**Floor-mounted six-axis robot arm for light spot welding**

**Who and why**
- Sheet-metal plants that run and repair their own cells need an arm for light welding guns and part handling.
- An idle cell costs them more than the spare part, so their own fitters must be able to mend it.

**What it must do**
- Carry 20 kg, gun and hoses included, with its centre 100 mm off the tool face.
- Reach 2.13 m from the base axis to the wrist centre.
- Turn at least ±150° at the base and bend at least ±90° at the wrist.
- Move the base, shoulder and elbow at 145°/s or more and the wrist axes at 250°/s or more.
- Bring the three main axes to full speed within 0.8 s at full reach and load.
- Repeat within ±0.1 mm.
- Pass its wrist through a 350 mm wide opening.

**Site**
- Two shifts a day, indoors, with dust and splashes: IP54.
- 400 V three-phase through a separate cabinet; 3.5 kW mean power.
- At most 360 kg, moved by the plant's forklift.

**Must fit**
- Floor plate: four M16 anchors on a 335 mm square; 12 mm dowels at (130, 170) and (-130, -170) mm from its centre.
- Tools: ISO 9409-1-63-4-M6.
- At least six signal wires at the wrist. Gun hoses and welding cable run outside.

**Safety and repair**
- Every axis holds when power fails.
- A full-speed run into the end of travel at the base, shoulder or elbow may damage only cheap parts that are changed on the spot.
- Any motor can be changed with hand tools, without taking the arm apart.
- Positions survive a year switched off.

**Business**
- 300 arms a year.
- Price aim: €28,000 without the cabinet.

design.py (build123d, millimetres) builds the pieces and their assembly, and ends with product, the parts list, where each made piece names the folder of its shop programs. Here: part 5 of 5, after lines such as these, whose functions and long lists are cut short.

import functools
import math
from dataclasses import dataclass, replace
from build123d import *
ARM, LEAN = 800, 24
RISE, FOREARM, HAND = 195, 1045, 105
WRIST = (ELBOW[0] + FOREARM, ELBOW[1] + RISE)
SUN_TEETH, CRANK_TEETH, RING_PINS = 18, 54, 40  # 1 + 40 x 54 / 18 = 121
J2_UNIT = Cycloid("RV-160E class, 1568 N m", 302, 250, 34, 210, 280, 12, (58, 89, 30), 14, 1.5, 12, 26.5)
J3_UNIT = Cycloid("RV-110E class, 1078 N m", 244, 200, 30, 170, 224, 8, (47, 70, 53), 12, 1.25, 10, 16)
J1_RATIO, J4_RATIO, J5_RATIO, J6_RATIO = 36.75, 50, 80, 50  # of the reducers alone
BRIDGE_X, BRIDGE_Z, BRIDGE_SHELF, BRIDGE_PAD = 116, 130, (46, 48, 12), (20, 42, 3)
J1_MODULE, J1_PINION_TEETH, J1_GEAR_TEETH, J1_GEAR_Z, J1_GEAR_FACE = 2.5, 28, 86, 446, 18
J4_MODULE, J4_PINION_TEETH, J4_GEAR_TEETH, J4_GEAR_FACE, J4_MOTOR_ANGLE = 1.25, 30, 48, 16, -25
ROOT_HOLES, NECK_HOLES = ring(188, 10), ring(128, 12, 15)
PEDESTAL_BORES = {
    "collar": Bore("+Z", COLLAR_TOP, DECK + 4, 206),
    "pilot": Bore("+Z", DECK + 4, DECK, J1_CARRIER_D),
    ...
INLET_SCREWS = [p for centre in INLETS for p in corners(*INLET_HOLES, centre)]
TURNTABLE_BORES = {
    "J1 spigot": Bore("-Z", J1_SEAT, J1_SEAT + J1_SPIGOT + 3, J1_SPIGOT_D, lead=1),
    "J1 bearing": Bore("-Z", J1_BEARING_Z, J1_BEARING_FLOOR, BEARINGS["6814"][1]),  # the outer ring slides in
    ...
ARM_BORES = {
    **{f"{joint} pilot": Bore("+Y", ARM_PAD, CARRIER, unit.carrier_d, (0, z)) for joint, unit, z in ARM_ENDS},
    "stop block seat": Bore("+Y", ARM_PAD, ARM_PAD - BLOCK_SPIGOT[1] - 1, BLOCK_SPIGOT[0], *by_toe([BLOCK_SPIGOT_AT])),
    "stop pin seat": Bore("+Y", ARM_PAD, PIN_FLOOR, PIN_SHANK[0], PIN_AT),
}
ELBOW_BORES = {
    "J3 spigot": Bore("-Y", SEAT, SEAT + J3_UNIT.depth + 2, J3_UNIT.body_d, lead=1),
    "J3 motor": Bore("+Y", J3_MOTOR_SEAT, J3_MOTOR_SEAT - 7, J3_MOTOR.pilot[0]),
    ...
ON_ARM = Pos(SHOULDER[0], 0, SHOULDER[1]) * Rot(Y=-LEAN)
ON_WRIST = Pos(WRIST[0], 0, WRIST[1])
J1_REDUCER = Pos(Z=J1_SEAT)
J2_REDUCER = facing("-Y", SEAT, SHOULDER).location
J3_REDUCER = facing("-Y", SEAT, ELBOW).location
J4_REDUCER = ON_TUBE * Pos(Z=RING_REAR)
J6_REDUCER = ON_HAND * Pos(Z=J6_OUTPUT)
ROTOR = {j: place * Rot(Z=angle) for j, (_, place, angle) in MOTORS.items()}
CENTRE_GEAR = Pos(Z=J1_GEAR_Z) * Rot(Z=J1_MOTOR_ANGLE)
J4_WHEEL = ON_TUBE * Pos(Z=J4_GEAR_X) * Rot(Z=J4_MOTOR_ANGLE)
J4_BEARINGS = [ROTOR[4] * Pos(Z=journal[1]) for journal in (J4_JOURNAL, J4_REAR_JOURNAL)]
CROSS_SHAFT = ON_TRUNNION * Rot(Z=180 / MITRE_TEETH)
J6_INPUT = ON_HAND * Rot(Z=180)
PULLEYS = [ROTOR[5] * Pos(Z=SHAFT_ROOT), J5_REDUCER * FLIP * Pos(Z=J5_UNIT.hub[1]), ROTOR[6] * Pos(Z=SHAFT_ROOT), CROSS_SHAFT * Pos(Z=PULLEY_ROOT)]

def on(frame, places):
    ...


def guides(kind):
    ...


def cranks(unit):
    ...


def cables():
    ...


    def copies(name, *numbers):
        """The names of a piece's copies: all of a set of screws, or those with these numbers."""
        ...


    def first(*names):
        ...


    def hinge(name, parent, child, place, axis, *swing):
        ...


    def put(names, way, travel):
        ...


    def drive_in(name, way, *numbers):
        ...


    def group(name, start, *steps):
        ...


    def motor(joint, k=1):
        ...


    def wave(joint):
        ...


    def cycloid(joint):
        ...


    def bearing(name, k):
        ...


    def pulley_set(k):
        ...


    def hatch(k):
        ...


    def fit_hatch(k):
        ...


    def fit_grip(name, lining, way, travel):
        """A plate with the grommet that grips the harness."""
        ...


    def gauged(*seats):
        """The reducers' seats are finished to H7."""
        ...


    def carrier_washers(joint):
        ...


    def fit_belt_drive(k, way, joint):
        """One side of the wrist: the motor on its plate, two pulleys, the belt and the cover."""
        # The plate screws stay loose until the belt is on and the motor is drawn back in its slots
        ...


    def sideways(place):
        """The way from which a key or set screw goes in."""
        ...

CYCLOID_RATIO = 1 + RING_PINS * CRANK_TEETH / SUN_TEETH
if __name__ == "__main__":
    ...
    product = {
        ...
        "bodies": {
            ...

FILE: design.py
            "J1 rotor": first("J1 rotor", "Large key", "J1 pinion", "Pinion washer", "J1 pinion screw with thread lock"),
            "lower arm": [
                *first("Lower arm", "J2 carrier", "J3 carrier"), *copies("Carrier dowel", 2, 3), *first("Stop pin", "Stop pin screw"), "Buffer-2",
                *copies("J2 carrier screw"), *copies("J3 carrier screw"), *carrier_washers("J2"), *carrier_washers("J3"), *hatch(1), *hatch(2),
                *first("Stop block", "J2 buffer"), *copies("Stop block screw"), *copies("Drain O-ring", 2, 3), *copies("Grease plug", 11, 12), "Earth lug-3", "Earth screw-2",
            ],
            "J2 rotor": first("J2 rotor", "J2 pinion", "J2 pinion screw with thread lock") + ["Large key-2"],
            **{f"{joint} crank {k}": [f"{joint} crank-{k}"] for joint in ("J2", "J3") for k in (1, 2, 3)},
            "elbow": [
                *first("Elbow housing", "J3 case", "J3 O-ring", "J3 motor O-ring", "J4 seal", "J4 shaft seal", "J4 circular spline"), *copies("J4 bearing outer", 1, 2),
                *motor("J3")[:3], *motor("J4")[:3], "Power plug-3", "Encoder plug-3", *copies("Small plug", 1, 2), *copies("Wide washer", 2, 3),
                *copies("J3 case screw"), *copies("J3 motor screw"), *copies("J4 bearing screw"), *copies("J4 case screw"), *copies("J4 motor screw"),
                *copies("Grease plug", 5, 6, 7, 8), *first("Access plug", "Shaft guard", "J4 O-ring"), "Harness clip-2", "Clip screw-3", *hatch(3),
            ],
            "J3 rotor": first("J3 rotor", "J3 key", "J3 pinion", "J3 pinion screw with thread lock"),
            "J4 rotor": first("J4 rotor", "J4 coupling", "J4 shaft", "Small key", "J4 pinion", "Wide washer", "J4 pinion screw with thread lock") + copies("J4 key", 1, 2) + copies("J4 bearing inner", 1, 2),
            "J4 input": first("J4 gear", "J4 wave generator") + copies("J4 gear screw"),
            "forearm": [
                *first("Forearm tube", "J4 flexspline", "J4 ring", "J4 sleeve", "Wrist fork", "User socket", "J5 circular spline", "Bearing retainer", "J5 belt", "J6 belt"),
                *(name for k in (1, 2) for name in (*motor("Wrist", k)[:3], f"Motor plate-{k}", f"Cover gasket-{k}", f"Wrist cover-{k}", f"Tube dowel-{k}")),
                *(name for row in ("J4 output", "J4 sleeve", "Root", "Neck", "Neck plate", "J5 case", "Retainer", "Wrist motor", "Plate", "Cover") for name in copies(f"{row} screw")),
                *copies("Small plug", 3, 4, 5, 6), "Thin bearing outer-2", *first("J4 output O-ring", "J4 sleeve O-ring", "J4 liner", "Neck plate", "Neck grommet", "Dust ring"),
            ],
            "J5 rotor": ["Wrist rotor-1", *pulley_set(1)],
            "J5 input": ["J5 wave generator-1", *pulley_set(2)],
            "J6 rotor": ["Wrist rotor-2", *pulley_set(3)],
            "hand": [
                *first("Tilt housing", "J5 flexspline", "Trunnion", "Circlip", "J6 circular spline"), "Thin bearing inner-2", *copies("Cross bearing outer", 1, 2),
                *copies("J5 output screw"), *copies("Trunnion screw"), *copies("J6 case screw"), *copies("Nose screw"), *copies("Grease plug", 9, 10),
                *first("Nose sleeve", "J5 output O-ring", "Trunnion O-ring", "J6 O-ring", "Cross seal", "Clamp ring"),
            ],
            "cross shaft": ["Cross shaft-1", "Mitre shim-1", "Mitre gear-1", "Mitre set screw-1", "Small key-2", *copies("Cross bearing inner", 1, 2), *pulley_set(4)],
            "J6 input": ["J6 wave generator-1", "Mitre gear-2", "Mitre set screw-2", "Small key-3"],
            "flange": first("Tool flange", "J6 flexspline") + copies("Flange screw"),
        },
        "joins": [
            # Clinch nuts, standoffs and the stud go in before box and lid are coated
            *([f"Inlet nut-{k + 1}", "Connector lid-1", "press"] for k in range(len(INLET_SCREWS))),
            *([name, "Connector box-1", "press"] for name in (*copies("Lid nut", 1, 2, 3, 4), *copies("Standoff", 1, 2, 3, 4), "Clip nut-1", "Earth stud-1")),
            *([name, "Connector box-1", "weld"] for name in copies("Box end", 1, 2)),
            ["Lid gasket-1", "Connector lid-1", "glue"],
            ["J1 liner-1", "J1 sleeve-1", "glue"],
            ["J4 liner-1", "J4 sleeve-1", "glue"],
            ["Shaft guard-1", "Elbow housing-1", "glue"],
            ["Dust ring-1", "Wrist fork-1", "glue"],
            *(["J4 coupling-1", name, "clamp"] for name in first("J4 rotor", "J4 shaft")),
            ["Backup cell-1", "Cell clip-1", "clamp"],
            ["Carrier dowel-1", "Pedestal-1", "press"],
            *([f"Carrier dowel-{k}", "Lower arm-1", "press"] for k in (2, 3)),
            ["Tube dowel-1", "J4 ring-1", "press"],
            ["Tube dowel-2", "Forearm tube-1", "press"],
            ["J1 seal-1", "Turntable-1", "press"],
            *([f"Buffer-{k}", name, "press"] for k, name in enumerate(("Stop post-1", "Stop pin-1"), 1)),
            ["J2 buffer-1", "Stop block-1", "press"],
            *([name, "Elbow housing-1", "press"] for name in first("J4 seal", "J4 shaft seal")),
            ["Cross seal-1", "Trunnion-1", "press"],
            ["Thin bearing inner-1", "Centre gear-1", "press"],
            ["Thin bearing inner-2", "Trunnion-1", "press"],
            *([f"J4 bearing inner-{k}", "J4 shaft-1", "press"] for k in (1, 2)),
            *([f"Cross bearing inner-{k}", "Cross shaft-1", "press"] for k in (1, 2)),
        ],
        # The ranges are the controller's. J1 and J2 meet their buffers within 3 degrees more. J3 does 2 degrees later when it folds,
        # 6 before the wrist would reach the shoulder, and 11 degrees later the other way. J4 to J6 have no buffers.
        "joints": [
            hinge("J1", "base", "turntable", J1_REDUCER, "+Z", -167, 167),
            hinge("J2", "turntable", "lower arm", J2_REDUCER, "+Y", LEAN - 92, LEAN + 150),
            hinge("J3", "lower arm", "elbow", J3_REDUCER, "-Y", LEAN - 78, LEAN + 117),
            hinge("J4", "elbow", "forearm", J4_REDUCER, "+X", -150, 150),
            hinge("J5", "forearm", "hand", ON_WRIST, "+Y", -110, 110),
            hinge("J6", "hand", "flange", J6_REDUCER, "+X", -360, 360),
            hinge("centre gear", "turntable", "centre gear", CENTRE_GEAR, "+Z"),
            hinge("J1 rotor", "turntable", "J1 rotor", ROTOR[1], "+Z"),
            hinge("J2 rotor", "turntable", "J2 rotor", ROTOR[2], "+Y"),
            *(hinge(f"J2 crank {k + 1}", "lower arm", f"J2 crank {k + 1}", place, "+Y") for k, place in enumerate(on(J2_REDUCER, cranks(J2_UNIT)))),
            hinge("J3 rotor", "elbow", "J3 rotor", ROTOR[3], "+Y"),
            *(hinge(f"J3 crank {k + 1}", "lower arm", f"J3 crank {k + 1}", place, "+Y") for k, place in enumerate(on(J3_REDUCER, cranks(J3_UNIT)))),
            hinge("J4 input", "elbow", "J4 input", J4_WHEEL, "+X"),
            hinge("J4 rotor", "elbow", "J4 rotor", J4_BEARINGS[0], "+X"),
            hinge("J5 input", "forearm", "J5 input", PULLEYS[1], "+Y"),
            hinge("J5 rotor", "forearm", "J5 rotor", ROTOR[5], "+Y"),
            hinge("J6 input", "hand", "J6 input", J6_REDUCER, "+X"),
            hinge("cross shaft", "hand", "cross shaft", PULLEYS[3], "+Y"),
            hinge("J6 rotor", "forearm", "J6 rotor", ROTOR[6], "+Y"),
        ],
        "couples": [
            {"follows": "centre gear", "drive": "J1", "ratio": -J1_RATIO, "between": first("J1 input", "J1 carrier"), "unit": True},
            {"follows": "J1 rotor", "drive": "centre gear", "ratio": -J1_GEAR_TEETH / J1_PINION_TEETH, "between": first("J1 pinion", "Centre gear")},
            *({"follows": f"{joint} crank {k}", "drive": joint, "ratio": -RING_PINS, "between": [f"{joint} crank-{k}", f"{joint} {output}-1"], "unit": True} for joint, output in (("J2", "carrier"), ("J3", "case")) for k in (1, 2, 3)),
            *({"follows": f"{joint} rotor", "drive": f"{joint} crank 1", "ratio": -CYCLOID_RATIO / RING_PINS, "between": first(f"{joint} pinion", f"{joint} crank"), "planet": True} for joint in ("J2", "J3")),
            {"follows": "J4 input", "drive": "J4", "ratio": -J4_RATIO, "between": first("J4 wave generator", "J4 flexspline"), "unit": True},
            {"follows": "J4 rotor", "drive": "J4 input", "ratio": -J4_GEAR_TEETH / J4_PINION_TEETH, "between": first("J4 pinion", "J4 gear")},
            {"follows": "J5 input", "drive": "J5", "ratio": -J5_RATIO, "between": first("J5 wave generator", "J5 flexspline"), "unit": True},
            {"follows": "J5 rotor", "drive": "J5 input", "between": copies("Pulley", 1, 2), "belt": "J5 belt-1"},
            {"follows": "J6 input", "drive": "J6", "ratio": -J6_RATIO, "between": first("J6 wave generator", "J6 flexspline"), "unit": True},
            {"follows": "cross shaft", "drive": "J6 input", "ratio": 1, "between": copies("Mitre gear", 1, 2)},
            {"follows": "J6 rotor", "drive": "cross shaft", "between": copies("Pulley", 3, 4), "belt": "J6 belt-1"},
        ],
        # At full reach and load the controller takes 0.7 s to bring J1 to J3 up to speed. With all three at once, and the load 100 mm
        # off the flange, the main bearings are then tilted by 3730 N m at J1 (3920 allowed) and 1020 N m at J4 (1127 allowed).
        # The peak torques are for emergency stops, in which the bearings may take twice as much.
        "drives": [
            {"joint": "J1", "by": first("J1 stator", "J1 rotor"), "rated": 1176, "peak": 2940, "speed": 200, "brake": True},
            {"joint": "J2", "by": first("J2 stator", "J2 rotor"), "rated": 1568, "peak": 3920, "speed": 198, "brake": True},
            {"joint": "J3", "by": first("J3 stator", "J3 rotor"), "rated": 920, "peak": 2500, "speed": 163, "brake": True},
            {"joint": "J4", "by": first("J4 stator", "J4 rotor"), "rated": 134, "peak": 400, "speed": 296, "brake": True},
            {"joint": "J5", "by": first("Wrist stator", "Wrist rotor"), "rated": 70, "peak": 178, "speed": 333, "brake": True},
            {"joint": "J6", "by": ["Wrist stator-2", "Wrist rotor-2"], "rated": 42, "peak": 125, "speed": 333, "brake": True, "with": "J5"},
        ],
        "tools": [{"on": "Tool flange-1", "at": [WRIST[0] + HAND, 0, WRIST[1]], "payload_kg": 20}],
        # Supply, all from the controller's cabinet and behind its fuses, through the three coded inlets on the connector box:
        #   motors: six servo drivers on 400 V three-phase; peak A: J1 21, J2 27, J3 14, J4 6, J5 and J6 4; each has three contacts
        #     of one module (40 A for J1 and J2, 16 A for the others), J1 to J3 in the lower inlet and J4 to J6 in the upper
        #   brakes: 24 V 4 A in all, one output of the safety board each, on two more contacts of that module and a pair of the power cable
        #   encoders: 5 V 0.15 A each from their driver, with its serial line and screen; 30 contacts of the middle inlet
        #   encoder memory: 3.6 V 0.3 mA from the backup cell; the third pair of each encoder cable leaves its jacket behind the inlet
        #     and is plugged into one of the battery board's six outlets
        #   user signals: 24 V 2 A, eight cores from the middle inlet to the socket on the wrist
        #   earth: from the lower inlet's earth contact, 4 mm2 to the stud in the box (bare under the lugs and the spacer washers,
        #     which pass it on to the pedestal); one core of each power cable to its motor's frame and so to the links; and 4 mm2
        #     from the turntable to the lower arm, which carries no motor
        #   stop buttons (pendant, cabinet, gate): the safety board takes the torque off all drivers and lets the brakes fall in
        # Cables, in this order: power J1, J2 (4 x 1.5 + 2 x 0.5), encoder J1, J2, power (4 x 0.75 + 2 x 0.25) and encoder J3 to J6,
        # user signals, the woven sleeves round the J2 and J3 loops, the arm's earth lead, the cell's leads, the six battery pairs,
        # and the box's earth lead.
        "cables": cables(),
        "order": [
            {"put": ["Pedestal-1"]},
            put(["Carrier dowel-1", "Drain O-ring-1"], "+Z", 40),
            drive_in("Grease plug", "+Y", 13),
            group(
                "J1 reducer",
                first("J1 carrier", "J1 case", "J1 input"),
                put(["J1 O-ring-1"], "+Z", 40),
                put(["Centre gear-1"], "+Z", 30),
                drive_in("Centre gear screw", "+Z"),
                put(bearing("Thin bearing", 1), "+Z", 30),
            ),
            group(
                "waist",
                ["Turntable-1"],
                put(["J1 seal-1"], "-Z", 90),
                put(["@J1 reducer"], "-Z", 140),
                drive_in("J1 case screw", "-Z"),
                group("sleeve", ["J1 sleeve-1"], put(["Sleeve O-ring-1"], "+Z", 170), put(["J1 liner-1"], "-Z", 180)),
                put(["@sleeve"], "-Z", 190),
                drive_in("J1 sleeve screw", "-Z"),
                group("post", ["Stop post-1"], put(["Buffer-1"], "-Z", 40)),
                put(["@post"], "-Z", 110),
                drive_in("Post screw", "-Z"),
                put(["Grease plug-2"], "-Z", 200),
                put(copies("Grease plug", 1, 3), "+Z", 200),
                {"put": ["Grease plug-4"], "path": [[0, 0, 20], [0, -60, 0]]},
            ),
            put(["@waist"], "+Z", 60),
            drive_in("J1 carrier screw", "-Z"),
            {"put": ["Pedestal plate-1"], "path": [[0, 0, -5], [-BRIDGE_X, 0, 0], [0, 0, -BRIDGE_Z]]},
            drive_in("Pedestal plate screw", "-Z"),
            {"put": ["Waist grommet-1"], "path": [[0, 30, 0], [-BRIDGE_X, 0, 0], [0, 0, -BRIDGE_Z]]},
            *fit_grip("Waist plate", "Waist grommet-2", "+Z", 40),
            group("J1 motor", motor("J1"), {"put": ["Large key-1"], **sideways(ROTOR[1])}, put(["J1 pinion-1"], "-Z", 60), put(["Pinion washer-1"], "-Z", 20), drive_in("J1 pinion screw with thread lock", "-Z")),
            put(["Motor O-ring-1"], "+Z", 20),
            put(["@J1 motor"], "+Z", 80),
            drive_in("J1 motor screw", "+Z"),
            group("J2 reducer", cycloid("J2"), put(["J2 O-ring-1"], "+Y", 60)),
            put(["@J2 reducer"], "-Y", 90),
            drive_in("J2 case screw", "-Y"),
            group("J2 motor", motor("J2"), {"put": ["Large key-2"], **sideways(ROTOR[2])}, put(["J2 pinion-1"], "-Y", 60), drive_in("J2 pinion screw with thread lock", "-Y")),
            put(["Motor O-ring-2"], "+Y", 20),
            put(["@J2 motor"], "+Y", 180),
            drive_in("J2 motor screw", "+Y"),
            group(
                "arm",
                ["Lower arm-1"],
                put(copies("Carrier dowel", 2, 3), "+Y", 30),
                put(copies("Drain O-ring", 2, 3), "+Y", 20),
                {"put": copies("Grease plug", 11, 12), **sideways(ON_ARM * Rot(Z=180))},
                put(["Stop pin-1"], "+Y", 60),
                {"put": ["Stop pin screw-1"], **sideways(ON_ARM * Rot(Z=180)), "travel": 30},
                put(["Stop block-1"], "+Y", 30),
                drive_in("Stop block screw", "+Y"),
                put(["Buffer-2", "J2 buffer-1"], "+Y", 40),
                *fit_hatch(1),
                *fit_hatch(2),
            ),
            put(["@arm"], "-Y", 60),
            put(carrier_washers("J2"), "-Y", 20),
            drive_in("J2 carrier screw", "-Y"),
            group("J3 reducer", cycloid("J3"), put(["J3 O-ring-1"], "+Y", 60)),
            group("J3 motor", motor("J3"), {"put": ["J3 key-1"], **sideways(ROTOR[3])}, put(["J3 pinion-1"], "-Y", 60), drive_in("J3 pinion screw with thread lock", "-Y")),
            group("J4 motor", motor("J4"), {"put": ["J4 key-1"], **sideways(ROTOR[4])}, put(["J4 coupling-1"], "+X", 40)),
            group(
                "J4 shaft",
                ["J4 shaft-1"],
                put(bearing("J4 bearing", 2), "-X", 50),
                {"put": ["Small key-1", "J4 key-2"], **sideways(ROTOR[4])},
            ),
            group("J4 reducer", wave("J4"), put(["J4 gear-1"], "-X", 20), drive_in("J4 gear screw", "-X"), put(["J4 O-ring-1"], "-X", 50)),
            group(
                "elbow",
                ["Elbow housing-1"],
                put(copies("Grease plug", 5, 6, 7, 8), "+Y", 120),
                put(["@J3 reducer"], "-Y", 80),
                drive_in("J3 case screw", "-Y"),
                put(["J3 motor O-ring-1"], "+Y", 20),
                put(["@J3 motor"], "+Y", 140),
                drive_in("J3 motor screw", "+Y"),
                put(first("J4 seal", "J4 shaft seal"), "+X", 140),
                put(["Shaft guard-1"], "-X", 290),
                put(["@J4 shaft"], "-X", 340),
                put(bearing("J4 bearing", 1), "+X", 130),
                put(copies("Wide washer", 2, 3), "+X", 110),
                drive_in("J4 bearing screw", "+X"),
                put(["J4 pinion-1"], "+X", 110),
                put(["Wide washer-1"], "+X", 90),
                drive_in("J4 pinion screw with thread lock", "+X"),
                put(["@J4 reducer"], "+X", 110),
                drive_in("J4 case screw", "+X"),
                put(["@J4 motor"], "-X", 80),
                drive_in("J4 motor screw", "-X"),
                # The coupling's front hub is clamped through this plug's hole.
                drive_in("Access plug", "+Y"),
                group("J4 ring", ["J4 ring-1"], put(["J4 output O-ring-1"], "-X", 20), put(["J4 sleeve O-ring-1"], "+X", 30)),
                put(["@J4 ring"], "+X", 20),
                drive_in("J4 output screw", "+X"),
                group("J4 sleeve", ["J4 sleeve-1"], put(["J4 liner-1"], "+X", 170)),
                put(["@J4 sleeve"], "+X", 170),
                drive_in("J4 sleeve screw", "+X"),
                put(["Tube dowel-1"], "+X", 20),
            ),
            put(["@elbow"], "+Y", 60),
            put(carrier_washers("J3"), "-Y", 20),
            drive_in("J3 carrier screw", "-Y"),
            put(["Forearm tube-1"], "+X", 30),
            drive_in("Root screw", "+X"),
            put(["Tube dowel-2"], "+X", 20),
            *fit_grip("Neck plate", "Neck grommet-1", "+X", 40),
            group(
                "cross shaft",
                ["Cross shaft-1"],
                put(bearing("Cross bearing", 1), "+Y", 60),
                put(bearing("Cross bearing", 2), "-Y", 60),
                {"put": ["Pulley key-4"], **sideways(CROSS_SHAFT)},
            ),
            group(
                "trunnion",
                ["Trunnion-1"],
                put(["@cross shaft"], "-Y", 100),
                put(["Circlip-1"], "-Y", 50),
                put(["Cross seal-1"], "+Y", 50),
                put(["Mitre shim-1"], "+Y", 40),
                {"put": ["Small key-2"], **sideways(CROSS_SHAFT)},
                put(["Mitre gear-1"], "+Y", 40),
                {"put": ["Mitre set screw-1"], **sideways(CROSS_SHAFT * Rot(Z=180))},
                put(bearing("Thin bearing", 2), "-Y", 70),
                put(["Trunnion O-ring-1"], "+Y", 50),
            ),
            group("J5 reducer", wave("J5"), put(["Pulley key-2"], "+X", 12)),
            group("J6 reducer", wave("J6"), {"put": ["Small key-3"], **sideways(J6_INPUT)}, put(["Mitre gear-2"], "-X", 40), {"put": ["Mitre set screw-2"], **sideways(J6_INPUT * Rot(Z=180))}, put(["J6 O-ring-1"], "-X", 40)),
            group("tilt housing", ["Tilt housing-1"], drive_in("Grease plug", "-X", 9, 10), put(["J5 output O-ring-1"], "+Y", 20)),
            group(
                "wrist",
                ["Wrist fork-1"],
                put(["User socket-1"], "+Z", 30),
                put(["Dust ring-1"], "-Y", 20),
                put(["@tilt housing"], "+X", 140),
                put(["@J5 reducer"], "+Y", 60),
                drive_in("J5 case screw", "+Y"),
                put(["Clamp ring-1"], "-Y", 160),
                drive_in("J5 output screw", "-Y"),
                put(["@trunnion"], "-Y", 100),
                drive_in("Trunnion screw", "-Y"),
                put(["Bearing retainer-1"], "-Y", 60),
                drive_in("Retainer screw", "-Y"),
                put(["@J6 reducer"], "+X", 90),
                drive_in("J6 case screw", "+X"),
                put(["Nose sleeve-1"], "+X", 50),
                drive_in("Nose screw", "+X"),
                put(["Tool flange-1"], "+X", 20),
                drive_in("Flange screw", "+X"),
                *fit_belt_drive(1, "+Y", "J5"),
                *fit_belt_drive(2, "-Y", "J6"),
            ),
            put(["@wrist"], "+X", 30),
            *({"put": [name], "path": [[-40, 0, 0], [0, *hole]]} for name, hole in zip(copies("Neck screw"), NECK_HOLES)),
            put(copies("Harness clip", 1, 2), "+Y", 50),
            drive_in("Clip screw", "+Y", 2, 3),
            put(copies("Earth lug", 2, 3), "+Y", 20),
            drive_in("Earth screw", "+Y"),
            *fit_hatch(3),
            put(["Power plug-1", "Encoder plug-1"], "+X", 20),
            put([*copies("Power plug", 2, 3), *copies("Encoder plug", 2, 3)], "-X", 20),
            put(copies("Small plug", 1, 2), "+Y", 20),
            group(
                "box",
                ["Connector box-1"],
                put([*copies("Standoff", 1, 2, 3, 4), "Clip nut-1", "Earth stud-1"], "+X", 20),
                put(copies("Lid nut", 1, 2), "+Y", 15),
                put(copies("Lid nut", 3, 4), "-Y", 15),
                put(["Box end-1"], "+Z", 20),
                put(["Box end-2"], "-Z", 20),
                put(["Earth lug-1"], "-X", 70),
                put(["Earth nut-1"], "-X", 70),
                put(["Battery board-1"], "-X", 70),
                drive_in("Board screw", "-X"),
                group("cell", ["Cell clip-1"], put(["Backup cell-1"], "+Z", 60)),
                put(["@cell"], "-X", 70),
                drive_in("Clip screw", "-X", 1),
            ),
            put(["Box gasket-1"], "-X", 20),
            put(copies("Spacer washer", 1, 2, 3, 4), "-X", 20),
            put(["@box"], "-X", 30),
            drive_in("Box screw", "-X"),
            group(
                "lid",
                ["Connector lid-1"],
                put(copies("Inlet nut", *range(1, len(INLET_SCREWS) + 1)), "+X", 30),
                put(first("Inlet", "Signal inlet", "Wrist inlet"), "-X", 30),
                drive_in("Inlet screw", "-X"),
                put([f"Guide {kind}-{k + 1}" for kind in ("pin", "bush") for k in range(len(guides(kind)))], "-X", 30),
                put(["Lid gasket-1"], "+X", 30),
            ),
            put(["@lid"], "-X", 40),
            drive_in("Lid screw", "-Y", 1, 2),
            drive_in("Lid screw", "+Y", 3, 4),
            put(["Lift bracket-1"], "-Y", 40),
            put(copies("Lift bracket screw", 1, 2, 3, 4), "-Y", 210),
            put(["Lift bracket-2"], "+Y", 40),
            put(copies("Lift bracket screw", 5, 6, 7, 8), "+Y", 210),
            put(["Base gasket-1"], "-Z", 20),
            put(["Base cover-1"], "-Z", 20),
            drive_in("Base cover screw", "-Z"),
        ],
        "show": [
            {"move": {"J1": -55, "J2": 45, "J3": 15, "J4": 0, "J5": 55, "J6": 0}, "seconds": 1.4},
            {"move": {"J1": -45, "J2": 70, "J3": 30, "J4": -35, "J5": 60, "J6": -120}, "seconds": 0.9},
            {"move": {"J1": 0, "J2": 55, "J3": 5, "J4": 0, "J5": 40, "J6": 60}, "seconds": 1},
            {"move": {"J1": 45, "J2": 70, "J3": 30, "J4": 35, "J5": 60, "J6": 250}, "seconds": 1},
            {"move": {"J1": 25, "J2": 25, "J3": 25, "J4": 120, "J5": -60, "J6": 90}, "seconds": 1},
            {"move": {"J1": 0, "J2": 0, "J3": 0, "J4": 0, "J5": 0, "J6": 0}, "seconds": 1.1},
        ],
        "stands": False,
        "mounted": ["Pedestal-1"],
        "tolerances": {
            "Pedestal": gauged(PEDESTAL_BORES["pilot"]),
            "Turntable": gauged(TURNTABLE_BORES["J1 spigot"], TURNTABLE_BORES["J2 spigot"]),
            "Lower arm": gauged(ARM_BORES["J2 pilot"], ARM_BORES["J3 pilot"]),
            "Elbow housing": gauged(ELBOW_BORES["J3 spigot"], ELBOW_BORES["J4 spigot"]),
        },
        "spec": {"grams": 303000, "volts": 400, "watts": 3500, "ip": 54, "mates": [["Pedestal-1", "holes 335"], ["Tool flange-1", "PCD 63"]]},
    }
